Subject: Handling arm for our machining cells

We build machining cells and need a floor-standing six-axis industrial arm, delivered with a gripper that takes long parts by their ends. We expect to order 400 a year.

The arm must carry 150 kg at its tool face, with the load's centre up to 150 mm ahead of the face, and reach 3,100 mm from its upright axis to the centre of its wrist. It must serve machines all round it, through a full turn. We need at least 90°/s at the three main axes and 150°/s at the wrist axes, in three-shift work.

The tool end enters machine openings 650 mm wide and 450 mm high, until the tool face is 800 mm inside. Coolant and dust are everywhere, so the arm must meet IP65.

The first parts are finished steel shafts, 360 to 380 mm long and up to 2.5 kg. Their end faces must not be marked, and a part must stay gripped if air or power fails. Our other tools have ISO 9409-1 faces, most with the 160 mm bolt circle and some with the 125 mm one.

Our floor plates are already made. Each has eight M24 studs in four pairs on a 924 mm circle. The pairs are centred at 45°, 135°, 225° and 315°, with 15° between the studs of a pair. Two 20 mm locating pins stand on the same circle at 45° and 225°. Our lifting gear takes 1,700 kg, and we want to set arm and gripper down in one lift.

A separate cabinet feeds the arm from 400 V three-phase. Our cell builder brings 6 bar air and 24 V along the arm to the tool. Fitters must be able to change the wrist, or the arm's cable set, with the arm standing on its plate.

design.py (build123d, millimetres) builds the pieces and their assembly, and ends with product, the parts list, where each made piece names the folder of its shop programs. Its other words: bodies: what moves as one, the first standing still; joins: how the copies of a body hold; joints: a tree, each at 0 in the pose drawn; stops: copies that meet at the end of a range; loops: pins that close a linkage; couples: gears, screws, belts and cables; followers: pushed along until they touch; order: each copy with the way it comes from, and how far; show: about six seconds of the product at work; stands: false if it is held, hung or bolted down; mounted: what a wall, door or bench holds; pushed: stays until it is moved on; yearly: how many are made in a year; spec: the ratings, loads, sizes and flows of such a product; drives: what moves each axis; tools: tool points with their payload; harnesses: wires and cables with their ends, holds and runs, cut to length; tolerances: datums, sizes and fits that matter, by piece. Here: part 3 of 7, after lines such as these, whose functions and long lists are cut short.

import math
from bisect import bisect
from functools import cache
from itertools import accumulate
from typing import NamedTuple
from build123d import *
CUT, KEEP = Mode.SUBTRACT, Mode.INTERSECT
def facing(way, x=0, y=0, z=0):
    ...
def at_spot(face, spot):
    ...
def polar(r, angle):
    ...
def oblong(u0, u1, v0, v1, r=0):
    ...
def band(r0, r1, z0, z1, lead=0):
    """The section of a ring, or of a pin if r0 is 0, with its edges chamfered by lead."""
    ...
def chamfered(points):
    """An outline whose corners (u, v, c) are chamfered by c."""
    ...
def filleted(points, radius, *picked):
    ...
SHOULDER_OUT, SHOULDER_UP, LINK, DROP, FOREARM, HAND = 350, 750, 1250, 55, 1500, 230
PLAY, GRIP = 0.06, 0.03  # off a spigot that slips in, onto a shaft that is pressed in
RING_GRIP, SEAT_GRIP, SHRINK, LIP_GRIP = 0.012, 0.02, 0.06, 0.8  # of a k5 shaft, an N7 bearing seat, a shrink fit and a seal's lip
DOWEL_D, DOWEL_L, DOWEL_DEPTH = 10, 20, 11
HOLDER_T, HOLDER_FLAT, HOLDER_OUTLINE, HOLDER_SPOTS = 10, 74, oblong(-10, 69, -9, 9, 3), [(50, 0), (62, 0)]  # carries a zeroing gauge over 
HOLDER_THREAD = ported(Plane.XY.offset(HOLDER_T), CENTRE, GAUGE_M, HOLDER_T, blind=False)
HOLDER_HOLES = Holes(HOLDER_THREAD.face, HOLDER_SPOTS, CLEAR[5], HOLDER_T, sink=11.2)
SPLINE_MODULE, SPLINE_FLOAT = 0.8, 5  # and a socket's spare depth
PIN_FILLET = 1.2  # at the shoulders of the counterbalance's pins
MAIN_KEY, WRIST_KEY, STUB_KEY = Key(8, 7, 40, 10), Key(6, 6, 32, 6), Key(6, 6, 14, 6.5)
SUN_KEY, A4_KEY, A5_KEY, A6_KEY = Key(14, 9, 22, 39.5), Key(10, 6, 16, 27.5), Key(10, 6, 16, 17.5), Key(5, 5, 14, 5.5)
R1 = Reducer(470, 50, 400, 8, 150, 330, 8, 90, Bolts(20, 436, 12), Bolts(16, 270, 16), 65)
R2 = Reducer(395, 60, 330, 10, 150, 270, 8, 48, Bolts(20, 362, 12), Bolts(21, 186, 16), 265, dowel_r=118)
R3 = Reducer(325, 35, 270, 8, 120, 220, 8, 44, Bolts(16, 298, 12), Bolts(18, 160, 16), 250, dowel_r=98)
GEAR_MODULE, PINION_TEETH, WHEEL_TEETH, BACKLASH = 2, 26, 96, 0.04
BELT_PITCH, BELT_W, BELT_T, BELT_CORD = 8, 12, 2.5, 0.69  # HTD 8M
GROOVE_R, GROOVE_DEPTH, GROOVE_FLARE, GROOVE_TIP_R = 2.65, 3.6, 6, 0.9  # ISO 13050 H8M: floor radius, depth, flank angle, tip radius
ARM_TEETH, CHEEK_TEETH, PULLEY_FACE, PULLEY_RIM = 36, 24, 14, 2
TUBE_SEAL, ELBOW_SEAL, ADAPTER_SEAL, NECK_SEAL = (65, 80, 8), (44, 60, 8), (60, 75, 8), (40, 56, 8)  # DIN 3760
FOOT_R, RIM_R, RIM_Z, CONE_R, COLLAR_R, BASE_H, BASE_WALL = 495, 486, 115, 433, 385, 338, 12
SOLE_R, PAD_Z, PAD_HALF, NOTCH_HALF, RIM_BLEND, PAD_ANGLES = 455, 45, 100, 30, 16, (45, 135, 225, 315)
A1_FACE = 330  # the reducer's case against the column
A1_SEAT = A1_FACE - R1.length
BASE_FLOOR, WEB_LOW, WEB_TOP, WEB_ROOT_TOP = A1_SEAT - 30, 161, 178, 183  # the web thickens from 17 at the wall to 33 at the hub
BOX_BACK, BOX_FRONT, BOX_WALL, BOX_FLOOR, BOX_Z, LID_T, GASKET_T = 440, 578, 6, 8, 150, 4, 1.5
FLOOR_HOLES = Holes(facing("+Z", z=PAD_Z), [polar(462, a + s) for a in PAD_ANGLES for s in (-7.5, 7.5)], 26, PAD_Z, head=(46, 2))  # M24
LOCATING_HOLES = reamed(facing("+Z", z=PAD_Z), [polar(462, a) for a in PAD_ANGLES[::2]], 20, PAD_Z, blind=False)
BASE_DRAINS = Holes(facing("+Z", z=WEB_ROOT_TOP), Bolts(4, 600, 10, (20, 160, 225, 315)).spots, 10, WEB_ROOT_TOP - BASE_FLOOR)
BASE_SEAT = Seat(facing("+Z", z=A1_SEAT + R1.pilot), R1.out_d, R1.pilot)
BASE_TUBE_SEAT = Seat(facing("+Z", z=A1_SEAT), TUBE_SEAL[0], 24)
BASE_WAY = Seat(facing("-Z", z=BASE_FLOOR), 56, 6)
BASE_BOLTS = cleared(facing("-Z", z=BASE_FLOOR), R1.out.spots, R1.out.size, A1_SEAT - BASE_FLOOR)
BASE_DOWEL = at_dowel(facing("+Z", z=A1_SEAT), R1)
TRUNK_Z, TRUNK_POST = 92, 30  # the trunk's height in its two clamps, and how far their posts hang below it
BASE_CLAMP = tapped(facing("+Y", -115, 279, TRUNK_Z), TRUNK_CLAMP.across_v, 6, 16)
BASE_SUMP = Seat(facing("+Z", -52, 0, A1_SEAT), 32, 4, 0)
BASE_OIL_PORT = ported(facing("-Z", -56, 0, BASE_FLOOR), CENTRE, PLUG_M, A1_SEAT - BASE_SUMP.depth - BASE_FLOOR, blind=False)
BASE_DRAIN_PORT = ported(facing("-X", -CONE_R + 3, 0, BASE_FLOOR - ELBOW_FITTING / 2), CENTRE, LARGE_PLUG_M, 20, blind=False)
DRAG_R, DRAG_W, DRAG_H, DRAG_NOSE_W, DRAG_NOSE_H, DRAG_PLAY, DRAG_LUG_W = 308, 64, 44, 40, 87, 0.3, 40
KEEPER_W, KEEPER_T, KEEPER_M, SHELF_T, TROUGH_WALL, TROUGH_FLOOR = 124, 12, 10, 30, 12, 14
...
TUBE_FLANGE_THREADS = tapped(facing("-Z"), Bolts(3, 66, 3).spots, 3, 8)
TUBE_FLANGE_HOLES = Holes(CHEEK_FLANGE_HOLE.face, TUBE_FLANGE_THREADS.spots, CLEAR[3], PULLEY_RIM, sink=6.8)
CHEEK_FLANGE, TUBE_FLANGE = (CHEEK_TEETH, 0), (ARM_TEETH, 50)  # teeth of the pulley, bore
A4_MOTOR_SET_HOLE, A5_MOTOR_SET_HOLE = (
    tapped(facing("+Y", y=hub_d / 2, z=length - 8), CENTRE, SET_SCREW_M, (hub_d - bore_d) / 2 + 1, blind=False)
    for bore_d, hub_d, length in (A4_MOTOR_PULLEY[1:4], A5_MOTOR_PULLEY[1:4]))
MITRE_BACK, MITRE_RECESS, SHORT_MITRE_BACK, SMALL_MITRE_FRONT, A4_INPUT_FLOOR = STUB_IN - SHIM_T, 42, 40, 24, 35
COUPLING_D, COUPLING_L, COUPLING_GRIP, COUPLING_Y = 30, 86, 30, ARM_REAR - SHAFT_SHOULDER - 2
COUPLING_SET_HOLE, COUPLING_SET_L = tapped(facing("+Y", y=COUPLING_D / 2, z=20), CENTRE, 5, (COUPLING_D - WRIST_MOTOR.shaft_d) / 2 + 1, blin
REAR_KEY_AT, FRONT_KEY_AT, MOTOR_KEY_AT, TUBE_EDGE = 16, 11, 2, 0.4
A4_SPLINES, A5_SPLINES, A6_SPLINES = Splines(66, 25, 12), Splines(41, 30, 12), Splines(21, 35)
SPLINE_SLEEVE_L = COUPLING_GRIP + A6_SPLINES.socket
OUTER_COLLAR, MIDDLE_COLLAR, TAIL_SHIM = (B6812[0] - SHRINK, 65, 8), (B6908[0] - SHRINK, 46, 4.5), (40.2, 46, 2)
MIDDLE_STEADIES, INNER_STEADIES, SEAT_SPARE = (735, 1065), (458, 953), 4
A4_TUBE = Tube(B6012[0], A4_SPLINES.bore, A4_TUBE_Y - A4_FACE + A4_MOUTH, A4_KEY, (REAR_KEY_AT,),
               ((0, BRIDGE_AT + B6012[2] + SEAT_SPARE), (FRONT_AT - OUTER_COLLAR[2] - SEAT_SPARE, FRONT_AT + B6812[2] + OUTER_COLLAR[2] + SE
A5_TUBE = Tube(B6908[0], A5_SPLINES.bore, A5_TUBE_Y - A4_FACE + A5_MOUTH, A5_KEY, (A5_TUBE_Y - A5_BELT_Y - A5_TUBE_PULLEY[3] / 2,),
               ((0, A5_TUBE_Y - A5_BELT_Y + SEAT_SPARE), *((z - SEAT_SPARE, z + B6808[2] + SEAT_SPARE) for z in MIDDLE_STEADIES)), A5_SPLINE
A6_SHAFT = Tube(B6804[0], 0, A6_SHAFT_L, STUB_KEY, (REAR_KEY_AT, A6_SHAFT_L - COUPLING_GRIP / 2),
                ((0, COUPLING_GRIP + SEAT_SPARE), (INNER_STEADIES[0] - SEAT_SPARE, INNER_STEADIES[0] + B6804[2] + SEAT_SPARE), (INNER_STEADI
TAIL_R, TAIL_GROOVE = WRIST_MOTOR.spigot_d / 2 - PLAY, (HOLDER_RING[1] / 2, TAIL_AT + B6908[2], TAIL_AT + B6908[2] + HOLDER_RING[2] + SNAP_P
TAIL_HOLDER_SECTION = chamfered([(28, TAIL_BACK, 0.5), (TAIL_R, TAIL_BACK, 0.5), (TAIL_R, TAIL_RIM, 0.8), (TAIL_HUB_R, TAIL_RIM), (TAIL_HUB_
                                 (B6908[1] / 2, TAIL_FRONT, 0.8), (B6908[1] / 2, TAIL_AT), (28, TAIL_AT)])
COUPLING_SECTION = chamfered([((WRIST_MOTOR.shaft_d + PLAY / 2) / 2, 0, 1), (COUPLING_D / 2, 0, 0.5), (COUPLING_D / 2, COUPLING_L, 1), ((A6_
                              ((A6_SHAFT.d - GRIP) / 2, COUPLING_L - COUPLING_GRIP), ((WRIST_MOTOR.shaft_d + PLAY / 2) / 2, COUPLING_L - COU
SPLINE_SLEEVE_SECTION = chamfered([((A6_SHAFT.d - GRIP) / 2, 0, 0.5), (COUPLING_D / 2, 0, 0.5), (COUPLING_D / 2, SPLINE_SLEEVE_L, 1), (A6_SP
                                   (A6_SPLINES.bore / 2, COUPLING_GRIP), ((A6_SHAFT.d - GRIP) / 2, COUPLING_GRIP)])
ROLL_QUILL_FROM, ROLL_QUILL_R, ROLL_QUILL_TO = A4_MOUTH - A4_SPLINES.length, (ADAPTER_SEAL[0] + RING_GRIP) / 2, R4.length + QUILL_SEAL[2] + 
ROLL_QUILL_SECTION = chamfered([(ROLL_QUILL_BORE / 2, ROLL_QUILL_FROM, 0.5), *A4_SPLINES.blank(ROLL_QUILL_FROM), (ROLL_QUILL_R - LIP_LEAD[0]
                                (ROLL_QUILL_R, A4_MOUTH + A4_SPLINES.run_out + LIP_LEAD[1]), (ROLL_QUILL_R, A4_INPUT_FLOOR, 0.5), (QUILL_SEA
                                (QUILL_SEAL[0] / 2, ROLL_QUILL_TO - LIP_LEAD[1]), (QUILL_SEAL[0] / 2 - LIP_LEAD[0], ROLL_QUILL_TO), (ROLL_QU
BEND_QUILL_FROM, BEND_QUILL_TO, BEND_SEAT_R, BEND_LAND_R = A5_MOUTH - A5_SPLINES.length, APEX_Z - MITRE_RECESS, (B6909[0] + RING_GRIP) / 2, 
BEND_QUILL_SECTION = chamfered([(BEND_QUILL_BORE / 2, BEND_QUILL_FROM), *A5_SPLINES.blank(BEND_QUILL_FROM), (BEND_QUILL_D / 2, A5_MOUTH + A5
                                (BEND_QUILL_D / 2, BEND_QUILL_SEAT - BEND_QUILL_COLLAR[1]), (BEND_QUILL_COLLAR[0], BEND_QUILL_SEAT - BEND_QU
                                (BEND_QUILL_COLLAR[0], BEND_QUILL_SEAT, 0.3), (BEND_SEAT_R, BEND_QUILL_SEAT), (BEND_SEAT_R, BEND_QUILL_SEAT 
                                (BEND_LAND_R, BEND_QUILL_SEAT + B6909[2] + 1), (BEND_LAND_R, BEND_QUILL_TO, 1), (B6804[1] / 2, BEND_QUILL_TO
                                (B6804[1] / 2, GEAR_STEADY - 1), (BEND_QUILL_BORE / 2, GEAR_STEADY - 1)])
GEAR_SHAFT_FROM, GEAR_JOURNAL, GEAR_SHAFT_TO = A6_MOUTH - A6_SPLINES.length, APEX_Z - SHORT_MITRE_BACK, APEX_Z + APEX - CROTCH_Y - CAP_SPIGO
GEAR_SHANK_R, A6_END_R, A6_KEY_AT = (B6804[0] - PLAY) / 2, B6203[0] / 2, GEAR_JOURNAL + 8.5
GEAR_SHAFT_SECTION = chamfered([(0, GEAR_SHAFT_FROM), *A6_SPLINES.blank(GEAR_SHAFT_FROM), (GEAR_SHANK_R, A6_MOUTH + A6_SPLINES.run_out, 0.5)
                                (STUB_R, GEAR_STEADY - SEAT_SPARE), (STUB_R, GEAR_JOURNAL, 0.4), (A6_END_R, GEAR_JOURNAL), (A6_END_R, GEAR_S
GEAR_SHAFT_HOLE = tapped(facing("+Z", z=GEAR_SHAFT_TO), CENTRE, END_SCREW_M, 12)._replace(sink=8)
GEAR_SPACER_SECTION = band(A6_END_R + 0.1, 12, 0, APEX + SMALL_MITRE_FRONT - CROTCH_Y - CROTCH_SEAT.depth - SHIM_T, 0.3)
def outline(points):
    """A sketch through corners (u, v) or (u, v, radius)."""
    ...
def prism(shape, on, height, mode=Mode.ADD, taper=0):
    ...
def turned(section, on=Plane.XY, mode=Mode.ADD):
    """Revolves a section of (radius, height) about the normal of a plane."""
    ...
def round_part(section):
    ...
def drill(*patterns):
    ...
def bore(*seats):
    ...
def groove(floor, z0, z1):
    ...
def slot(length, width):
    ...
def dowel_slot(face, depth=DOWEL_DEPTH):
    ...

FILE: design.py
def oval(length, width):
    with BuildSketch() as sketch:
        Ellipse(length / 2, width / 2)
    return sketch.sketch


def keyseat(key, z, mode=CUT):
    prism(slot(key.length, key.width), facing("+X", key.floor, 0, z), key.height, mode)


def keyway(key, z0, z1):
    prism(oblong(0, key.way, -key.width / 2, key.width / 2), Plane.XY.offset(z0), z1 - z0, CUT)


def tooth(module, teeth, addendum=1, backlash=BACKLASH):
    """A 20 degree involute tooth on the x axis, reaching a little under its root circle."""
    pitch_r = module * teeth / 2
    base_r, root_r, tip_r = pitch_r * math.cos(math.radians(20)), pitch_r - 1.25 * module, pitch_r + addendum * module
    involute = lambda r: math.tan(math.acos(base_r / max(r, base_r))) - math.acos(base_r / max(r, base_r))
    half = lambda r: math.degrees((math.pi * module / 2 - backlash) / (2 * pitch_r) + involute(pitch_r) - involute(r))
    start = max(base_r, root_r - 0.2)
    flank = [polar(r, -half(r)) for r in (start + (tip_r - start) * k / 4 for k in range(5))]
    foot = polar(root_r - 0.5 * module, -half(start))
    other = [(x, -y) for x, y in flank[::-1]]
    with BuildSketch() as sketch:
        with BuildLine():
            Spline(*flank)
            ThreePointArc(flank[-1], (tip_r, 0), other[0])
            Spline(*other)
            Polyline(other[-1], (foot[0], -foot[1]), foot, flank[0])
        make_face()
    return sketch.sketch


def spline_section(splines, backlash):
    flank = tooth(SPLINE_MODULE, splines.teeth, 1.2, backlash)
    with BuildSketch() as sketch:
        Circle(SPLINE_MODULE * (splines.teeth / 2 - 1.25))
        with PolarLocations(0, splines.teeth):
            add(flank)
    return sketch.sketch


def spline_end(splines, z):
    teeth = spline_section(splines, PLAY)
    with BuildSketch() as gaps:
        Circle(splines.tip + 0.1)
        add(teeth, mode=CUT)
    prism(gaps.sketch, Plane.XY.offset(z), splines.length, CUT)


def spline_socket(splines, z0, z1):
    prism(spline_section(splines, 0), Plane.XY.offset(z0), z1 - z0, CUT)


def link_section(z, x0, x1, y0, y1, n):
    """A superellipse at height z whose halves lean in from the parting plane y = 0."""
    x, half, edges = (x0 + x1) / 2, (x1 - x0) / 2, []
    for reach in (y1, y0):
        lean = 0.045 * abs(reach)
        turns = [k * math.pi / 400 for k in range(401)]
        rise = [math.sin(t) ** (2 / n) if 0 < k < 400 else 0 for k, t in enumerate(turns)]
        fine = [Vector(x + (half - lean * r) * math.copysign(abs(math.cos(t)) ** (2 / n), math.cos(t)), reach * r, z) for t, r in zip(turns, rise)]
        run = [0, *accumulate((b - a).length for a, b in zip(fine, fine[1:]))]
        spots = [(bisect(run, s) - 1, s) for s in (run[-1] * k / 14 for k in range(1, 14))]
        points = [fine[0], *(fine[i] + (fine[i + 1] - fine[i]) * ((s - run[i]) / (run[i + 1] - run[i])) for i, s in spots), fine[-1]]
        ways = [Vector(-lean, way * reach, 0).normalized() * (run[-1] / 14) for way in (1, -1)]
        edges.append(Edge.make_spline(points, ways, parameters=list(range(15)), scale=False))
    return Wire(edges)


def link_loft(rows, count=24):
    """A smooth solid through the rows, which are first spaced evenly on curves that never overshoot them."""
    steps = [b[0] - a[0] for a, b in zip(rows, rows[1:])]
    rates = [[(v - u) / h for u, v in zip(a, b)] for a, b, h in zip(rows, rows[1:], steps)]
    slopes = [rates[0], *([2 * p * q / (p + q) if p * q > 0 else 0 for p, q in zip(a, b)] for a, b in zip(rates, rates[1:])), rates[-1]]
    sections = []
    for z in (rows[0][0] + i * sum(steps) / (count - 1) for i in range(count)):
        k = min(bisect([r[0] for r in rows], z), len(steps)) - 1
        t, h = (z - rows[k][0]) / steps[k], steps[k]
        sections.append(link_section(*((1 + 2 * t) * (1 - t) ** 2 * a + t * (1 - t) ** 2 * h * p + t * t * (3 - 2 * t) * b + t * t * (t - 1) * h * q
                                       for a, b, p, q in zip(rows[k], rows[k + 1], slopes[k], slopes[k + 1]))))
    return Solid.make_loft(sections)


# ---------------------------------------------------------------- base


def sector(r, width, half, corner):
    """A stretch of a ring about the origin, even about the y axis."""
    with BuildSketch() as sketch:
        Circle(r + width / 2)
        Circle(r - width / 2, mode=CUT)
        Polygon((0, 0), polar(4 * r, 90 - half), polar(4 * r, 90 + half), align=None, mode=KEEP)
        fillet(sketch.vertices(), corner)
    return sketch.sketch


def rim_pocket(half, back):
    with BuildSketch() as sketch:
        add(outline(oblong(380, 520, -half, half)))
        Circle(back, mode=CUT)
        fillet(sketch.vertices().sort_by(Axis.X)[:2], RIM_BLEND)
    return sketch.sketch


def rim_recesses(grow):
    """Takes the four bolt pockets, the front notch and the box's step out of the rim, each larger by grow."""
    with BuildPart() as recesses:
        for angle, half in [*((a, PAD_HALF) for a in PAD_ANGLES), (270, NOTCH_HALF)]:
            prism(rim_pocket(half + grow, CONE_R + 4 - grow), Plane.XY.rotated((0, 0, angle)).offset(-1 if grow else PAD_Z), 110, taper=-2)
        prism(oblong(-300, 300, BOX_BACK - grow, 520), Plane.XY.offset(-1 if grow else PAD_Z - 8), 105)
    add(recesses.part, mode=CUT)


@cache
def base_skin():
    with BuildPart() as skin:
        turned([(0, 0), (FOOT_R, 0), (RIM_R, RIM_Z, 6), (CONE_R, RIM_Z, RIM_BLEND), (COLLAR_R, BASE_H), (0, BASE_H)])
        rim_recesses(0)
        prism([(-184, 108), (-178, -102, 20), (178, -102, 20), (184, 108)], BASE_BOX_HOLES.face, -100)  # collar for the box
        prism(COLLAR_HOOD, facing("+X", -COLLAR_HOOD_HALF), 2 * COLLAR_HOOD_HALF)
    return skin.part


@cache
def base_rooms():
    with BuildPart() as rooms:
        turned([(0, 0), (SOLE_R, 0), (SOLE_R, 16), (FOOT_R - 14, 22, 6), (RIM_R - 11, RIM_Z - 13, 6), (CONE_R - 10, RIM_Z - 13),
                (CONE_R - 23, WEB_LOW, 6), (215, BASE_FLOOR), (0, BASE_FLOOR)])
        rim_recesses(BASE_WALL + 2)
        for angle in PAD_ANGLES:
            prism(oblong(TRAY_R - 21, CONE_R, -11, 11, 8), Plane.XY.rotated((0, 0, angle)).offset(BASE_TRAY_HOLES.face.origin.Z), 22, CUT)
        prism(oblong(-16, 16, TRUNK_Z - WEB_TOP, TRUNK_POST, 6), BASE_CLAMP.face, -24, CUT)
        turned([(0, A1_SEAT + R1.pilot), (185, A1_SEAT + R1.pilot), (205, WEB_ROOT_TOP, 40), (CONE_R - 26, WEB_TOP, 10), (COLLAR_R - BASE_WALL, BASE_H), (0, BASE_H)])
        prism(sector(*TRACK_SHELF), TRACK, -SHELF_T, CUT)
        prism(sector(*TRACK_TROUGH), TRACK, -DRAG_H - TROUGH_FLOOR, CUT)
    return rooms.part


@cache
def base_window():
    with BuildPart() as window:
        prism(oblong(-WINDOW_HALF, WINDOW_HALF, -88, 92, 15), BASE_BOX_HOLES.face, -90)
        turned([(0, 0), (CONE_R + 1, 0), (CONE_R + 1, RIM_Z), (COLLAR_R + 1, BASE_H), (0, BASE_H)], mode=CUT)
        prism(oblong(-150, 150, 30, 100), BASE_BOX_HOLES.face, -90, CUT)
        prism(BOX_WINDOW, BASE_BOX_HOLES.face, -60)
    return window.part


def make_base_frame():
    with BuildPart() as base:
        add(base_skin())
        add([base_rooms(), base_window()], mode=CUT)
        prism(sector(*TRACK_GROOVE), TRACK, -DRAG_H, CUT)
        bore(BASE_SEAT, BASE_TUBE_SEAT, BASE_WAY, BASE_SUMP)
        dowel_slot(BASE_DOWEL)
        drill(FLOOR_HOLES, LOCATING_HOLES, BASE_DRAINS, BASE_BOLTS, BASE_CLAMP, BASE_BOX_HOLES)
        drill(BASE_OIL_PORT, BASE_DRAIN_PORT, TRACK_HOLES, BASE_TRAY_HOLES, BASE_NOTCH)
    return base.part


def make_drag_stop():
    with BuildPart() as stop:
        prism(sector(*DRAG_FOOT), Plane.XY, DRAG_H - DRAG_PLAY)
        prism(DRAG_NOSE, Plane.XY, DRAG_NOSE_H)
    return stop.part


def keeper_blank():
    with BuildSketch() as sketch:
        add(sector(*KEEPER))
        add(sector(*KEEPER_SLOT), mode=CUT)
    return sketch.sketch


def make_stop_keeper():
    with BuildPart() as keeper:
        extrude(keeper_blank(), amount=KEEPER_T)
        drill(KEEPER_HOLES)
    return keeper.part


def make_coil_tray():
    with BuildPart() as tray:
        turned(band(0, TRAY_R, 0, TRAY_T))
        drill(TRAY_HOLES)
    return tray.part


def make_glide_liner():
    return round_part(band(0, LINER_R, 0, LINER_T))


def make_guide_tube():
    with BuildPart() as tube:
        turned(GUIDE_SECTION)
        drill(GUIDE_PEG_HOLE)
    return tube.part


def make_coil_arm():
    with BuildPart() as arm:
        prism(COIL_ARM_OUTLINE, Plane.XY, COIL_ARM_T)
        prism(COIL_ARM_POST, Plane.XY, -COIL_ARM_DROP)
        bore(COIL_ARM_SEAT)
        drill(COIL_ARM_CLAMP, COIL_ARM_THREAD)
    return arm.part


def make_gauge_holder():
    with BuildPart() as holder:
        prism(HOLDER_OUTLINE, Plane.XY, HOLDER_T)
        drill(HOLDER_THREAD, HOLDER_HOLES)
    return holder.part


def box_opening():
    with BuildSketch() as sketch:
        add(outline(BOX_OUTLINE))
        offset(amount=-BOX_WALL)
        with Locations(*LID_SPOTS):
            Circle(9, mode=CUT)
        for scrap in sketch.faces().sort_by(SortBy.AREA)[:-1]:
            add(scrap, mode=CUT)
    return sketch.sketch


@cache
def box_skin(back=BOX_BACK):
    with BuildPart() as skin:
        prism(BOX_OUTLINE, BOX_RIM, back - BOX_FRONT, taper=-1.2)
        prism(BOX_RIB, BOX_RIM.offset(-BOX_WALL), back + BOX_WALL - BOX_FRONT, taper=-1.5)
    return skin.part


@cache
def box_room():
    with BuildPart() as room:
        prism(box_opening(), BOX_RIM, BOX_BACK + BOX_FLOOR - BOX_FRONT)
        for holes, r in ((BOX_BOARD_HOLES, 3.5), (BOX_EARTH, 9)):
            for spot in holes.spots:
                turned([(0, 0), (r, 0), (r + 2, -15), (0, -15)], at_spot(holes.face, spot), CUT)
    return room.part

def make_connection_box():
    with BuildPart() as box:
        add(box_skin())
        add(box_room(), mode=CUT)
        bore(BOX_GLAND_SEAT)
        drill(BOX_BOLTS, BOX_LID_HOLES, BOX_BOARD_HOLES, BOX_EARTH)
    return box.part


def lid_blank():
    with BuildSketch() as sketch:
        add(outline(BOX_OUTLINE))
        with Locations(MOTOR_SOCKET_AT):
            RectangleRounded(*MOTOR_SOCKET_HOLE, 2, mode=CUT)
        with Locations(DATA_SOCKET_AT):
            Circle(DATA_SOCKET_D / 2 + 0.2, mode=CUT)
    return sketch.sketch


def make_box_lid():
    with BuildPart() as lid:
        extrude(lid_blank(), amount=LID_T)
        drill(LID_HOLES, LID_SOCKET_HOLES)
    return lid.part


def make_box_gasket():
    with BuildPart() as gasket:
        with BuildSketch():
            add(outline(BOX_OUTLINE))
            add(box_opening(), mode=CUT)
            with Locations(*LID_SPOTS):
                Circle(3, mode=CUT)
        extrude(amount=GASKET_T)
    return gasket.part


def make_resolver_board():
    with BuildPart() as board:
        with BuildSketch():
            Rectangle(BOARD_W, BOARD_H)
            with Locations(*BOARD_SPOTS):
                Circle(1.6, mode=CUT)
        extrude(amount=BOARD_T)
    return board.part


def cable_tube_section(d):
    lead = (d - TUBE_SEAL[0]) / 2 + 1.5
    return chamfered([(CABLE_TUBE_BORE / 2, 0), (d / 2, 0, lead), (d / 2, CABLE_TUBE_L, lead), (CABLE_TUBE_BORE / 2, CABLE_TUBE_L)])


def make_cable_tube():
    return round_part(cable_tube_section(TUBE_SEAL[0] + SHRINK))


# ---------------------------------------------------------------- rotating column

DRUM_AXIS = facing("+X", 0, -SHOULDER_OUT, SHOULDER_UP)


def beside_web(shift):
    """The plan of all that lies outboard of the column's inner wall, moved by shift."""
    with BuildSketch() as plan:
        with BuildLine():
            TangentArc((TOWER_IN + shift, WEB_BEND), (DRUM_BACK + shift, WEB_END), tangent=(0, -1))
            Polyline((DRUM_BACK + shift, WEB_END), (DRUM_BACK + shift, -700), (400, -700), (400, 600), (TOWER_IN + shift, 600), (TOWER_IN + shift, WEB_BEND))
        make_face()
    return plan.sketch


@cache
def flank_limit(wall):
    """The column's domed flank, blended into its flared front."""
    sections = []
    for z in range(410, 1011, 50):
        points = []
        for angle in range(-100, 101, 4):
            x, y = polar(TABLE_R - 30 - 1.35 * wall + (z - 402) * FLARE, angle)
            dome = CROWN_TOP[0] - CROWN_R + math.sqrt((CROWN_R - wall) ** 2 - math.dist((y, z), CROWN_TOP[1:]) ** 2)
            points.append(Vector(x / (1 + (max(x, 0) / max(dome, 160)) ** FLANK_FULLNESS) ** (1 / FLANK_FULLNESS), y, z))
        sections.append(Wire([Edge.make_spline(points, parameters=list(range(len(points)))), Edge.make_line(points[-1], points[0])]))
    return Solid.make_loft(sections)


def drum(wall, back):
    r = DRUM_R - wall
    turned([(0, back), (r, back), (r, DRUM_BELLY, 600), (r - 2 * DRUM_TAPER, 400), (0, 400)], DRUM_AXIS.rotated((-50, 0, 0)))


@cache
def column_casting():
    with BuildPart() as trough:
        prism(oblong(-510, 330, DECK, 1100), facing("+X", TOWER_IN), 400)
        prism(TOWER_PROFILE, facing("+X", TOWER_IN), 400, CUT)
        prism(beside_web(COLUMN_WALL), Plane.XY.offset(400), 800, KEEP)
        add(flank_limit(COLUMN_WALL), mode=KEEP)
    with BuildPart() as drum_room:
        drum(COLUMN_WALL, A2_MOTOR_X - 3)
        add(flank_limit(COLUMN_WALL), mode=KEEP)
    with BuildSketch() as tower_room:
        add(outline(TOWER_PROFILE))
        offset(amount=-14)
        add(outline(oblong(400, TOWER_BACK - 14, DECK_LOW, DECK + 20)))
    with BuildPart() as web:
        prism(WEB_PROFILE, facing("+X", TOWER_IN - 1), 120)
        prism(beside_web(0), Plane.XY.offset(400), 800, KEEP)
        prism(beside_web(COLUMN_WALL), Plane.XY.offset(400), 800, CUT)
    with BuildPart() as cove:
        r, x = DRUM_R - 1, DRUM_BACK + COLUMN_WALL - 1
        turned([(r, x - 10), (r + 2 * WEB_BLEND, x - 10), (r + 2 * WEB_BLEND, x), (r + 3, x + 3, WEB_BLEND), (r, x + 2 * WEB_BLEND)], DRUM_AXIS.rotated((-50, 0, 0)))
        prism([(-SHOULDER_OUT, SHOULDER_UP), (-60, 690), (-60, 930), (-200, 970)], facing("+X"), DRUM_BELLY, KEEP)
    with BuildSketch() as lip:
        add(outline(CRADLE_LIP))
        add(outline(oblong(-500, 0, 432, 500)), mode=KEEP)
    with BuildPart() as column:
        prism(FLANK_PROFILE, facing("+X", TOWER_IN - 1), 400)
        prism(beside_web(0), Plane.XY.offset(400), 800, KEEP)
        add(trough.part, mode=CUT)
        drum(0, DRUM_BACK)
        add(flank_limit(0), mode=KEEP)
        add(web.part)
        add(cove.part)
        prism(WEB_BLOCK, facing("+X", DRUM_BACK + COLUMN_WALL + 2), -WEB_BLOCK_W)
        prism(TOWER_PROFILE, facing("+X", TOWER_IN), TOWER_OUT - TOWER_IN)
        prism(TOWER_RIB_PROFILE, facing("+X", TOWER_IN + 25), TOWER_OUT - TOWER_IN - 50)
        prism(TOWER_PAD_PROFILE, facing("+X", TOWER_OUT - 2), TOWER_PAD - TOWER_OUT + 2)
        prism(tower_room.sketch, facing("+X", TOWER_IN + COLUMN_WALL), TOWER_OUT - TOWER_IN - COLUMN_WALL - 12, CUT)
        turned(band(0, 40, -52, 0), TOWER_SEAT.face)  # trunnion boss
        turned([(0, DECK), (TABLE_R, DECK), (TABLE_R, TABLE_LOW), (TABLE_R - TABLE_RIM, TABLE_LOW), (TABLE_R - TABLE_RIM - 2, DECK_LOW, 8), (HUB_R - 12, DECK_LOW, 8),
                (HUB_R - 12, A1_FACE + 50), (HUB_R, A1_FACE + 38), (HUB_R, A1_FACE), (HUB_BORE_R, A1_FACE), (HUB_BORE_R, DECK_LOW, 8), (56, DECK_LOW, 6),
                (52, TUBE_SEAL_SEAT.face.origin.Z), (0, TUBE_SEAL_SEAT.face.origin.Z)], Plane.XY.rotated((0, 0, 200)))
        prism(CRADLE_OUTLINE, Plane.XY.offset(DECK_LOW), DECK - DECK_LOW)
        prism(lip.sketch, Plane.XY.offset(DECK), CRADLE_LIP_H)
        prism(CRADLE_RIBS, Plane.XY.offset(RIB_LOW), DECK_LOW + 1 - RIB_LOW)
        prism(CRADLE_PAD, CRADLE_FACE, -4)
        prism(oblong(-20, 20, -36, 36, 8), DECK_CLAMP.face, -12)
        add(drum_room.part, mode=CUT)
        turned(band(0, MOUTH_R, 150, 400), DRUM_AXIS, CUT)
        turned(band(0, A2_BOSS_R, A2_FACE, DRUM_BACK + 1), DRUM_AXIS)
        prism(oblong(-150, 45, DECK, 570, 20), facing("+X", -60), 120, CUT)  # harness window
        turned(band(0, 40, DRUM_R - 25, DRUM_R + 5), Plane((150, -SHOULDER_OUT, SHOULDER_UP), z_dir=(0, *polar(1, -50))), CUT)  # way to the A2 motor
        prism(DRAG_LUG, facing("+X", -DRAG_LUG_W / 2), DRAG_LUG_W)
        prism(STOP_BLOCK, Plane(DRUM_AXIS.origin, x_dir=(1, 0, 0), z_dir=(0, *polar(1, STOP_ANGLE + 90))).offset(-STOP_HALF), 2 * STOP_HALF)
        for seat, height in ((A1_MOTOR_SEAT, A1_MOTOR_Z - DECK), (A2_MOTOR_SEAT, 4)):
            prism(oblong(-MOTOR_PAD, MOTOR_PAD, -MOTOR_PAD, MOTOR_PAD, MOTOR_PAD_CORNER), seat.face, -height)
            turned(band(0, SHAFT_WAY_D / 2, -55, 0), seat.face, CUT)
        turned(band(0, 28, DECK, A1_MOTOR_Z), mode=CUT)
    return column.part


def make_rotating_column():
    with BuildPart() as column:
        add(column_casting())
        bore(A1_CASE_SEAT, TUBE_SEAL_SEAT, TUBE_END_SEAT, GUIDE_SEAT, A1_MOTOR_SEAT, A2_CASE_SEAT, A2_MOTOR_SEAT, TOWER_SEAT)
        drill(A1_CASE_HOLES, A1_MOTOR_HOLES, A2_CASE_HOLES, A2_MOTOR_HOLES, A1_OIL_HOLE, A2_OIL_HOLES, A2_OIL_DRAIN, A1_GAUGE)
        drill(A1_GAUGE_WAY, DECK_DRAINS, DECK_CLAMP, TABLE_HOLES, CRADLE_BOLTS, CRADLE_DOWELS, CRADLE_DOWEL_WAYS)
    return column.part


def make_cover_plate():
    with BuildPart() as plate:
        turned(band(PLATE_BORE_R, PLATE_R, 0, PLATE_T))
        drill(PLATE_HOLES, PLATE_GAUGE_WAY)
    return plate.part


def make_trunnion_bracket():
    with BuildPart() as bracket:
        prism(BRACKET_PROFILE, facing("+X", CRADLE_X), BRACKET_T)
        bore(BRACKET_SEAT)
        drill(BRACKET_HOLES, BRACKET_DOWELS)
    return bracket.part


def spur_gear(section, teeth, face, key):
    root_r = GEAR_MODULE * (teeth / 2 - 1.25)
    flank = tooth(GEAR_MODULE, teeth)
    with BuildPart() as gear:
        turned([(min(r, root_r), z) for r, z in section])
        with BuildSketch():
            with PolarLocations(0, teeth):
                add(flank)
        extrude(amount=face)
        keyway(key, 0, max(z for _, z in section))
    return gear.part


def make_column_pinion():
    return spur_gear(PINION_SECTION, PINION_TEETH, PINION_FACE, MAIN_KEY)


def make_column_wheel():
    return spur_gear(WHEEL_SECTION, WHEEL_TEETH, WHEEL_W, SUN_KEY)


# ---------------------------------------------------------------- link arm

SHOULDER_AXIS, ELBOW_AXIS = facing("+X"), facing("+X", z=LINK)


@cache
def link_skin():
    with BuildPart() as skin:
        add(link_loft(LINK_ROWS))
        add(link_loft(RIDGE_ROWS, 12))
        turned([(0, LINK_SKIRT), (LINK_HUB_R, LINK_SKIRT, 4), (LINK_HUB_R, -85, 30), (LINK_HUB_R - 25, LINK_FLOOR + 3, 20), (0, LINK_FLOOR + 3)], SHOULDER_AXIS.rotated((-90, 0, 0)))
        inner = A3_SEAT + R3.pilot
        turned([(0, inner), (ELBOW_R - 9, inner), (ELBOW_R, inner - 22, 12), (ELBOW_R, ELBOW_OUT + 36, 30), (ELBOW_R - 20, ELBOW_OUT, 8), (0, ELBOW_OUT)], ELBOW_AXIS.rotated((90, 0, 0)))
        prism(EAR_PROFILE, facing("+X", EAR_OUT), EAR_IN - EAR_OUT)
        for lug, side in SHOULDER_STOPS:
            prism([(u, side * v, r) for u, v, r in STOP_LUG], lug.offset(STOP_LUG_X), -STOP_LUG_L)
        for anvil, side in ELBOW_STOPS:
            near = LUG_HALF + ELBOW_BUFFER[2]
            prism(oblong(LUG_R + LUG_SPAN[0], LUG_R + LUG_SPAN[1], side * near, side * (near + ELBOW_STOP_T), 3), anvil, -100)
        prism(oblong(42, 72, -12, 12, 4), A3_HOLDER.face, -10)
        prism(ELBOW_PAD, Plane(ELBOW_AXIS.origin, x_dir=(1, 0, 0), z_dir=(0, *polar(1, ELBOW_PAD_ANGLE))).offset(ELBOW_R + 3), -24, taper=-8)
        prism(A2_GAUGE_PAD, A2_GAUGE.face, -20)
    return skin.part


@cache
def link_room():
    with BuildPart() as room:
        add(link_loft(LINK_ROOM_ROWS))
        add(link_loft(RIDGE_ROOM_ROWS, 12))
        turned(band(0, LINK_POCKET_R, -430, LINK_FLOOR), SHOULDER_AXIS.rotated((-90, 0, 0)))
        turned(band(0, ELBOW_POCKET_R, -370, ELBOW_FLOOR), ELBOW_AXIS.rotated((90, 0, 0)))
        for clamp in (LINK_LOW_CLAMP, LINK_TOP_CLAMP):
            prism(CLAMP_PAD, clamp.face, -CLAMP_PAD_H, CUT)
    return room.part


@cache
def link_casting():
    with BuildPart() as link:
        add(link_skin())
        add(link_room(), mode=CUT)
        skirt_r, floor = R2.flange_d / 2 + 4, A2_SEAT + R2.pilot
        turned([(0, 0), (skirt_r, 0), (skirt_r, floor, 16), (0, floor)], SHOULDER_AXIS, CUT)
        prism([(118, -90), (260, -90), (260, 150), (180, 150), (136, 50)], facing("+X", BALANCER_X - EAR_GAP / 2), EAR_GAP, CUT)
        turned(band(0, EAR_BOSS_D / 2, (EYE_ROOM - EAR_GAP) / 2, 0), EAR_BOSS)
    return link.part


def make_link_arm():
    with BuildPart() as link:
        add(link_casting())
        bore(LINK_A2_SEAT, LINK_A3_SEAT, EAR_FACE)
        dowel_slot(LINK_A2_DOWEL)
        dowel_slot(LINK_A3_DOWEL)
        drill(LINK_A2_BOLTS, LINK_A3_BOLTS, EAR_BORE, EAR_HOLES)
        drill(*LINK_BUFFER_HOLES, *LINK_TOOLING_HOLES, LINK_LIFT_HOLES, LINK_LOW_CLAMP, LINK_TOP_CLAMP, LINK_EARTH, A2_GAUGE, A3_HOLDER)
        drill(A2_GAUGE_WAY, EAR_STEP_BORE)
    return link.part


def make_crank_pin():
    with BuildPart() as pin:
        turned(filleted(PIN_SECTION, PIN_FILLET, PIN_SHOULDER, (PIN_STEP_R, 0)))
        drill(PIN_HOLES)
    return pin.part


# ---------------------------------------------------------------- counterbalance


def yoke_outline():
    """Round above and below, with four facets that run out to the trunnions' cheeks."""
    u, v = polar(YOKE_R, math.degrees(math.atan2(YOKE_CHEEK, YOKE_FLAT) + math.acos(YOKE_R / math.hypot(YOKE_FLAT, YOKE_CHEEK))))
    with BuildSketch() as sketch:
        with BuildLine():
            for s in (1, -1):
                Polyline((s * u, -v), (s * YOKE_FLAT, -YOKE_CHEEK), (s * YOKE_FLAT, YOKE_CHEEK), (s * u, v))
                ThreePointArc((u, s * v), (0, s * YOKE_R), (-u, s * v))
        make_face()
    return sketch.sketch


def make_balancer_yoke():
    with BuildPart() as yoke:
        prism(yoke_outline(), Plane.XY.offset(-YOKE_HALF), 2 * YOKE_HALF)
        turned(band(0, SPIGOT_R, -YOKE_HALF - YOKE_STEP, YOKE_FRONT))
        bore(YOKE_BARREL_SEAT, *YOKE_WINDOWS, *YOKE_PIN_SEATS)
        drill(YOKE_VENT, YOKE_ROD_HOLES, YOKE_SHELL_HOLES, *YOKE_CAP_HOLES)
    return yoke.part


def head_outline():
    with BuildSketch() as sketch:
        Circle(HEAD_R)
        with Locations(*SHELL_RODS.spots):
            Circle(HEAD_EAR_R)
        fillet([v for v in sketch.vertices() if abs(math.hypot(v.X, v.Y) - HEAD_R) < 0.01 and abs(v.Y) > 1], 12)
        Rectangle(4 * HEAD_R, 2 * HEAD_FLAT, mode=KEEP)
    return sketch.sketch


def make_cylinder_head():
    with BuildPart() as head:
        prism(head_outline(), Plane.XY, HEAD_T)
        turned(band(0, SPIGOT_R, -HEAD_STEP, 0))
        bore(HEAD_BARREL_SEAT, HEAD_GLAND_SEAT, HEAD_ROD_WAY)
        turned(band(*HEAD_GROOVE[:2], -HEAD_GROOVE[2], 0), HEAD_GLAND_SEAT.face, CUT)
        drill(HEAD_ROD_HOLES, HEAD_SHELL_HOLES, HEAD_PORTS, HEAD_FEEDS, *HEAD_GALLERIES, *HEAD_PLUG_HOLES, HEAD_SERVICE_PORTS, HEAD_RELIEF_PORT)
    return head.part


def barrel_section(bore_d):
    (flare, lead), r = BARREL_LEAD, BARREL_BORE / 2
    lead *= 1 + (r - bore_d / 2) / flare
    return [(r + flare, 0), (BARREL_D / 2, 0), (BARREL_D / 2, BARREL_L), (r + flare, BARREL_L), (bore_d / 2, BARREL_L - lead), (bore_d / 2, lead)]


def make_cylinder_barrel():
    return round_part(barrel_section(BARREL_BORE))


def make_piston():
    with BuildPart() as piston:
        turned(PISTON_SECTION)
        groove(*PISTON_GROOVE)
    return piston.part


def make_piston_rod():
    with BuildPart() as rod:
        turned(ROD_SECTION)
        groove(*ROD_GROOVE)
        groove(*ROD_RELIEF)
        for side in (1, -1):
            prism(oblong(-ROD_D, ROD_D, *ROD_FLATS[1:]), facing("+X", side * ROD_FLATS[0] / 2), side * ROD_D, CUT)
        drill(ROD_HOLE)
    return rod.part


def make_rod_eye():
    with BuildPart() as eye:
        prism(EYE_PROFILE, EYE_SEAT.face, -EYE_W)
        bore(EYE_SEAT)
        drill(EYE_HOLE)
    return eye.part


def make_trunnion_pin():
    return round_part(filleted(TRUNNION_SECTION, PIN_FILLET, TRUNNION_SHOULDER))


def make_balancer_shell():
    return round_part(band(SHELL_R - SHELL_T, SHELL_R, 0, SHELL_L))


def make_balancer_cap():
    with BuildPart() as cap:
        turned([(0, 0), (SHELL_R, 0, CAP_CORNER + SHELL_T), (SHELL_R, CAP_L), (SHELL_R - SHELL_T, CAP_L), (SHELL_R - SHELL_T, SHELL_T, CAP_CORNER), (0, SHELL_T)])
        drill(*CAP_HOLES)
    return cap.part


# ---------------------------------------------------------------- arm

ARM_AXIS = facing("+Y", z=-DROP)


def arm_loft(wall):
    """The housing's body: flat flanks, crowned above and below."""
    with BuildPart() as body:
        for y, half, low, high, belly, crown in ARM_ROWS:
            x, z0, z1 = half - wall, low + 0.7 * wall, high - 0.7 * wall
            with BuildSketch(facing("-Y", y=y)):
                with BuildLine():
                    ThreePointArc((x, z1), (0, high + crown - wall), (-x, z1))
                    Line((-x, z1), (-x, z0))
                    ThreePointArc((-x, z0), (0, low - belly + wall), (x, z0))
                    Line((x, z0), (x, z1))
                make_face()
        loft()
    return body.part

@cache
def arm_skin():
    with BuildPart() as skin:
        turned([(0, ARM_REAR), (89, ARM_REAR), (108, MOTOR_PAD), (TUBE_R, -MOTOR_PAD + 10), (TUBE_R, ARM_FRONT), (0, ARM_FRONT)], ARM_AXIS.rotated((0, 90, 0)))
        prism(oblong(-MOTOR_PAD - 4, MOTOR_PAD + 4, -200, 200), A3_MOTOR_SEAT.face.offset(-2), 60, CUT, taper=-3)
        turned([(0, -2), (A3_BOSS_R + 4, -2), (A3_BOSS_R + 8, 60), (0, 60)], A3_CASE_SEAT.face, CUT)
        add(arm_loft(0))
        prism(oblong(-MOTOR_PAD, MOTOR_PAD, -MOTOR_PAD, MOTOR_PAD, 16), A3_MOTOR_SEAT.face, -20, taper=-3)
        turned([(0, 0), (A3_BOSS_R, 0), (A3_BOSS_R + 2, A3_FACE - A3_BOSS_IN), (0, A3_FACE - A3_BOSS_IN)], A3_CASE_SEAT.face)
        prism(oblong(-20, 20, -34, 34, 8), ARM_CLAMP.face, -15, taper=-3)
        turned(A3_DRAIN_RIB, A3_OIL_PORTS[1].face)
        prism(oblong(*LUG_SPAN, -LUG_HALF, LUG_HALF, 3), LUG.offset(-LUG_X), LUG_X - LUG_ROOT)
        prism([(-75, -8), (-20, -8), (-20, 8), (-75, 8)], LUG.offset(155), -100)  # rib from the lug towards the boss
        for x in (72, -86):  # lips beside the middle motor
            prism([(ARM_REAR - 5, -DROP - 150), (ARM_REAR + 4, -DROP - 50), (ARM_REAR + 20, -DROP, 10), (ARM_REAR + 4, -DROP + 50), (ARM_REAR - 5, -DROP + 150)], facing("+X", x), 14)
        for holes in ARM_PAD_HOLES:
            prism(oval(*ARM_PAD), holes.face, -40)
    return skin.part


@cache
def arm_room():
    with BuildPart() as room:
        turned([(0, -MOTOR_PAD - 18), (TUBE_R - ARM_WALL, -MOTOR_PAD - 18, 6), (TUBE_R - ARM_WALL, ARM_FRONT + ARM_FRONT_HOLES.depth, 6),
                (JOINT_BORE / 2, ARM_FRONT + ARM_FRONT_HOLES.depth), (JOINT_BORE / 2, ARM_FRONT), (0, ARM_FRONT)], ARM_AXIS.rotated((0, 90, 0)))
        prism([(-60, -100), (-60, -150), (-TUBE_R, -220), (-TUBE_R, -100)], Plane.XY.offset(-200), 300, CUT)
        add(arm_loft(ARM_WALL))
        prism(oblong(-100, 100, -300, 300), ARM_AXIS.offset(ARM_REAR - REAR_WALL), 30, CUT)
        prism(oblong(-100, 100, -58, 58), BRIDGE_SEAT.face, -BRIDGE_T, CUT)
        turned([(0, -100), (A3_BOSS_R, -100), (A3_BOSS_R, A3_BOSS_IN), (132, A3_BOSS_IN), (120, -70), (0, -70)], facing("+X"), CUT)
        prism(oblong(-MOTOR_PAD, MOTOR_PAD, -MOTOR_PAD, MOTOR_PAD, 16), A3_MOTOR_SEAT.face, -32, CUT)
        turned(A3_DRAIN_RIB, A3_OIL_PORTS[1].face, CUT)
        prism(LUG_PAD, LUG.offset(-LUG_ROOT), TUBE_R, CUT)
        prism(LUG_WEB, LUG.offset(-TUBE_R), 2 * TUBE_R, CUT)
        turned(band(0, ARM_MOUTH_R, -40, 0), A3_MOTOR_SEAT.face)
        turned(band(0, BRIDGE_BORE / 2, -BRIDGE_T - 1, 1), BRIDGE_SEAT.face)
    return room.part


def make_arm_housing():
    with BuildPart() as arm:
        add(arm_skin())
        add(arm_room(), mode=CUT)
        bore(*WRIST_MOTOR_SEATS, BRIDGE_SEAT, A3_CASE_SEAT, A3_SEAL_SEAT, A3_SHAFT_WAY, A3_MOTOR_SEAT, ARM_FRONT_SEAT, *ARM_CABLE_WAYS, *BELT_HATCHES)
        bore(TAIL_WAY, FRONT_BEARING_SEAT)
        drill(*A3_OIL_PORTS)
        drill(*A3_OIL_WAYS)
        drill(*WRIST_MOTOR_HOLES, A3_CASE_HOLES, A3_MOTOR_HOLES, ARM_FRONT_HOLES, *LUG_BUFFER_HOLES, LUG_CLAMP, ARM_CLAMP, *ARM_PAD_HOLES)
    return arm.part


def extension_room(past=0):
    """The section of the extension's inside, running past both ends."""
    return [(0, -JOINT_SPIGOT - past), (JOINT_BORE / 2, -JOINT_SPIGOT - past), (JOINT_BORE / 2, JOINT_FLANGE, 4), (TUBE_R - 9, JOINT_FLANGE, 3),
            (TUBE_R - 9, EXTENSION_L - TIP_FLANGE, 3), (TIP_BORE / 2, EXTENSION_L - TIP_FLANGE, 4), (TIP_BORE / 2, EXTENSION_L + past), (0, EXTENSION_L + past)]


def make_arm_extension():
    with BuildPart() as extension:
        turned(EXTENSION_SECTION)
        turned(extension_room(), mode=CUT)
        drill(EXTENSION_ROOT_HOLES, EXTENSION_DRIVER_WAYS, EXTENSION_TIP_HOLES)
    return extension.part


def make_wrist_adapter():
    with BuildPart() as adapter:
        turned(ADAPTER_SECTION)
        drill(ADAPTER_BOLTS, ADAPTER_HOLES, *A4_OIL_PORTS)
        drill(*A4_OIL_WAYS)
    return adapter.part


def make_neck_ring():
    with BuildPart() as ring:
        turned(SEAL_RING_SECTION)
        prism(oblong(0, HOLDER_FLAT, -20, 20), A4_HOLDER.face, 5, CUT)
        drill(SEAL_RING_BOLTS, A4_HOLDER)
    return ring.part


def tip_radius(teeth):
    return round(teeth * BELT_PITCH / (2 * math.pi) - BELT_CORD, 2)


def pulley_section(teeth, bore_d, hub_d, length, key):
    bore_r, tip, rim = bore_d / 2, tip_radius(teeth), PULLEY_FACE + PULLEY_RIM
    hub = [(hub_d / 2, rim), (hub_d / 2, length, 0.5)] if hub_d else []
    return chamfered([(bore_r, 0, 0.5), (tip, 0, 0.8), (tip, PULLEY_FACE), (round(tip + 3), PULLEY_FACE), (round(tip + 3), rim), *hub, (bore_r, length, 0.5)])


def groove_flank(teeth, inset=0):
    """One side of the belt groove on the x axis, inset into it: where its floor, flank and rounded tip end, and the centres of floor and tip."""
    tip, along, across = tip_radius(teeth), Vector(polar(1, GROOVE_FLARE)), Vector(polar(1, GROOVE_FLARE + 90))
    floor = Vector(tip - GROOVE_DEPTH + GROOVE_R, 0)
    start = floor + across * (GROOVE_R + GROOVE_TIP_R)
    crest = start + along * (math.sqrt((tip - GROOVE_TIP_R) ** 2 - start.dot(across) ** 2) - start.dot(along))
    ends = floor + across * (GROOVE_R - inset), crest - across * (GROOVE_TIP_R + inset), crest + crest.normalized() * (GROOVE_TIP_R + inset)
    return [(p.X, p.Y) for p in (*ends, floor, crest)]


def belt_groove(teeth):
    low, high, top, floor, _ = groove_flank(teeth)
    with BuildSketch() as sketch:
        with BuildLine():
            RadiusArc((floor[0] - GROOVE_R, 0), low, GROOVE_R)
            Line(low, high)
            RadiusArc(high, top, -GROOVE_TIP_R)
            Polyline(top, (top[0] + 2, top[1]), (top[0] + 2, 0))
            mirror(about=Plane.XZ)
        make_face()
    return sketch.sketch


def pulley(teeth, bore_d, hub_d, length, key, *holes):
    gap = belt_groove(teeth)
    with BuildPart() as wheel:
        turned(pulley_section(teeth, bore_d, hub_d, length, key))
        with BuildSketch():
            with PolarLocations(0, teeth):
                add(gap)
        extrude(amount=PULLEY_FACE, mode=CUT)
        keyway(key, 0, length)
        for hole in holes:
            drill(hole)
    return wheel.part


def make_roll_tube_pulley():
    return pulley(*A4_TUBE_PULLEY)


def make_bend_tube_pulley():
    return pulley(*A5_TUBE_PULLEY, TUBE_FLANGE_THREADS)


def make_roll_motor_pulley():
    return pulley(*A4_MOTOR_PULLEY, A4_MOTOR_SET_HOLE)


def make_bend_motor_pulley():
    return pulley(*A5_MOTOR_PULLEY, A5_MOTOR_SET_HOLE)


def make_cheek_pulley():
    return pulley(*CHEEK_PULLEY)


def make_input_pulley():
    blank = pulley(*INPUT_PULLEY)
    with BuildPart() as wheel:
        add(blank)
        bore(INPUT_PULLEY_RECESS)
    return wheel.part


def flange_blank(teeth, bore_d):
    with BuildSketch() as sketch:
        Circle(round(tip_radius(teeth) + 3))
        if bore_d:
            Circle(bore_d / 2, mode=CUT)
    return sketch.sketch


def belt_flange(size, holes):
    """A pulley's second flange, which comes off to change the belt."""
    with BuildPart() as flange:
        extrude(flange_blank(*size), amount=PULLEY_RIM)
        drill(holes)
    return flange.part


def make_cheek_pulley_flange():
    return belt_flange(CHEEK_FLANGE, CHEEK_FLANGE_HOLE)


def make_tube_pulley_flange():
    return belt_flange(TUBE_FLANGE, TUBE_FLANGE_HOLES)


def drive_tube(t):
    rear, *steps, front = [(r, z) for r, *ends in t.rounds for z in ends]
    lead = TUBE_EDGE * bool(t.bore)
    with BuildPart() as tube:
        turned(chamfered([(t.bore / 2, 0, lead), (*rear, TUBE_EDGE), *steps, (*front, TUBE_EDGE), (t.bore / 2, t.length, lead)]))
        for z in t.keys:
            keyseat(t.key, z)
        if t.splines:
            spline_socket(t.splines, t.length - t.splines.socket, t.length)
    return tube.part


def make_outer_drive_tube():
    return drive_tube(A4_TUBE)


def make_middle_drive_tube():
    return drive_tube(A5_TUBE)


def make_inner_drive_shaft():
    return drive_tube(A6_SHAFT)


def collar_section(bore_d, outside, width):
    return chamfered([(bore_d / 2, 0), (outside / 2, 0), (outside / 2, width, 0.3), (bore_d / 2, width, 0.3)])


def make_outer_tube_collar():
    return round_part(collar_section(*OUTER_COLLAR))


def make_middle_tube_collar():
    return round_part(collar_section(*MIDDLE_COLLAR))


def make_tail_bearing_holder():
    with BuildPart() as holder:
        turned(TAIL_HOLDER_SECTION)
        turned(band(0, *TAIL_GROOVE), mode=CUT)
    return holder.part


def make_roll_quill():
    with BuildPart() as quill:
        turned(ROLL_QUILL_SECTION)
        spline_end(A4_SPLINES, ROLL_QUILL_FROM)
        keyseat(A4_KEY, A4_INPUT_FLOOR - FRONT_KEY_AT)
    return quill.part


def make_bend_quill():
    """It goes through its seal under a fitting sleeve that covers its end and keyseat, as does the gear shaft."""
    with BuildPart() as quill:
        turned(BEND_QUILL_SECTION)
        spline_end(A5_SPLINES, BEND_QUILL_FROM)
        keyseat(A5_KEY, BEND_QUILL_TO - FRONT_KEY_AT)
    return quill.part


def make_gear_shaft():
    with BuildPart() as shaft:
        turned(GEAR_SHAFT_SECTION)
        spline_end(A6_SPLINES, GEAR_SHAFT_FROM)
        drill(GEAR_SHAFT_HOLE)
        keyseat(A6_KEY, A6_KEY_AT)
    return shaft.part


def make_shaft_coupling():
    with BuildPart() as sleeve:
        turned(COUPLING_SECTION)
        keyway(STUB_KEY, 0, COUPLING_L)
        drill(COUPLING_SET_HOLE)
    return sleeve.part


def make_spline_sleeve():
    with BuildPart() as sleeve:
        turned(SPLINE_SLEEVE_SECTION)
        spline_socket(A6_SPLINES, COUPLING_GRIP, SPLINE_SLEEVE_L)
        keyway(STUB_KEY, 0, COUPLING_GRIP - SEAT_SPARE)
    return sleeve.part


def make_gear_spacer():
    return round_part(GEAR_SPACER_SECTION)


# ---------------------------------------------------------------- wrist


def make_neck_flange():
    with BuildPart() as neck:
        turned(NECK_SECTION)
        groove(*NECK_GROOVE)
        dowel_slot(NECK_DOWEL, NECK_T)
        drill(NECK_HOLES)
    return neck.part


def cheek_outline():
    lean = math.degrees(math.atan2(CHEEK_R - FORK_HALF, WINDOW_EDGE))
    top, bottom = polar(CHEEK_R, 90 - lean), polar(CHEEK_R, lean - 90)
    with BuildSketch() as sketch:
        with BuildLine():
            ThreePointArc(top, (-CHEEK_R, 0), bottom)
            Polyline(bottom, (WINDOW_EDGE, -FORK_HALF), (ROOT_Y, -FORK_HALF), (ROOT_Y, FORK_HALF), (WINDOW_EDGE, FORK_HALF), top)
        make_face()
    return sketch.sketch


@cache
def fork_skin():
    with BuildPart() as skin:
        turned(FORK_CONE, facing("+Y").rotated((0, 180, 0)))
        split(bisect_by=Plane.YZ)
        prism(FORK_PLAN, Plane.XY.offset(-110), 220)
        prism(cheek_outline(), facing("+X", -200), 400, KEEP)
        turned(band(0, NECK_R, ROOT_Y, NECK_Y), facing("+Y"))
    return skin.part


def root_cover_outline(grow):
    r = ROOT_COVER_R + grow
    with BuildSketch() as sketch:
        with BuildLine():
            ThreePointArc(polar(r, 102), (-r, 0), polar(r, -102))
            Polyline(polar(r, -102), (120, -r - 27), (120, r + 27), polar(r, 102))
        make_face()
    return sketch.sketch


@cache
def fork_casting():
    with BuildSketch() as arch:
        with BuildLine():
            ThreePointArc((WINDOW_EDGE + 16, -110), (WINDOW_MID, 0), (WINDOW_EDGE + 16, 110))
            Polyline((WINDOW_EDGE + 16, 110), (-120, 110), (-120, -110), (WINDOW_EDGE + 16, -110))
        make_face()
    with BuildPart() as window:
        prism(arch.sketch, facing("+X", THIN_IN), THICK_IN - THIN_IN)
        fillet(window.edges().filter_by(GeomType.CIRCLE).group_by(Axis.X)[0], WINDOW_BLEND)
        prism([(-130, -130), (THICK_IN, -130), (THICK_IN, WINDOW_EDGE + 4, 70), (-130, WINDOW_EDGE + 4)], Plane.XY.offset(-120), 240, KEEP)
        turned([(0, THIN_IN), (BOSS_R, THIN_IN), (BOSS_R, BOSS_IN, 14), (0, BOSS_IN)], facing("+X"), CUT)
    with BuildPart() as fork:
        add(fork_skin())
        add(window.part, mode=CUT)
        prism(oblong(0, APEX, -BELT_WAY_HALF, BELT_WAY_HALF), facing("+X", BELT_WAY_IN), BELT_WAY_OUT - BELT_WAY_IN, CUT)
        prism(oblong(0, APEX, -BELT_WAY_HALF, BELT_WAY_HALF), facing("-X", -BELT_WAY_IN), 30, CUT)
        for seat in TENSIONER_SEATS:
            turned(band(0, ROLLER[1] / 2 + TENSIONER_THROW + 3, 0, BELT_WAY_OUT - BELT_WAY_IN), seat.face, CUT)
        turned([(0, 0), (CROTCH_R, 0), (CROTCH_R + 4, -12), (0, -12)], CROTCH_SEAT.face)
        turned(band(0, CHAMBER_D / 2 - 3, THIN_OUT, THICK_OUT), facing("+X", y=APEX), CUT)
    return fork.part


def make_wrist_fork():
    with BuildPart() as fork:
        add(fork_casting())
        prism(root_cover_outline(0.5), FORK_FLANGE_SEATS[0].face, 60, CUT)
        bore(FORK_NECK_SEAT, *FORK_FLANGE_SEATS, *FORK_BORES, FORK_COVER_SEAT, FORK_PULLEY_WAY)
        drill(FORK_NECK_BOLTS, FORK_NECK_HEADS, FORK_DOWEL, *FORK_CARTRIDGE_HOLES, FORK_A5_BOLTS, FORK_A5_DOWELS, FORK_COVER_HOLES, FORK_CHEEK_HOLES)
        turned(band(*FORK_LAND[:2], -FORK_LAND[2], 1), FORK_COVER_SEAT.face, CUT)
        turned(band(0, SEAL_BOSS_R, THICK_IN, SEAL_BOSS_X), facing("+X"))
        bore(FORK_SEAL_SEAT, FORK_STUB_WAY, *TENSIONER_SEATS, CROTCH_SEAT, CROTCH_WAY)
        drill(*FORK_TENSIONER_HOLES, CROTCH_HOLES, A5_OIL_PORTS, ROOT_OIL_PORTS, A5_GAUGE_WELL, A5_GAUGE, FORK_NOTCH, *WRIST_BUFFER_HOLES)
        drill(ROOT_OIL_WAYS)
    return fork.part


def make_crotch_cover():
    with BuildPart() as cap:
        turned(CROTCH_CAP_SECTION)
        drill(CROTCH_CAP_HOLES)
    return cap.part


def ring_blank(bore_d, outside):
    with BuildSketch() as sketch:
        Circle(outside / 2)
        Circle(bore_d / 2, mode=CUT)
    return sketch.sketch


def make_diamond_pin():
    """Its round half is pressed in; the other bears only on two lands, which face along x."""
    r, land, half = DIAMOND_D / 2, DIAMOND_LAND / 2, DOWEL_L / 2
    with BuildPart() as pin:
        turned(chamfered([(0, -half), (DOWEL_D / 2, -half, 1), (DOWEL_D / 2, 0), (r, 0), (r, half, 1), (0, half)]))
        for s in (1, -1):
            prism([(-r, s * land), (0, s * DIAMOND_W / 2), (r, s * land), (r, s * DOWEL_D), (-r, s * DOWEL_D)], Plane.XY, half, CUT)
    return pin.part
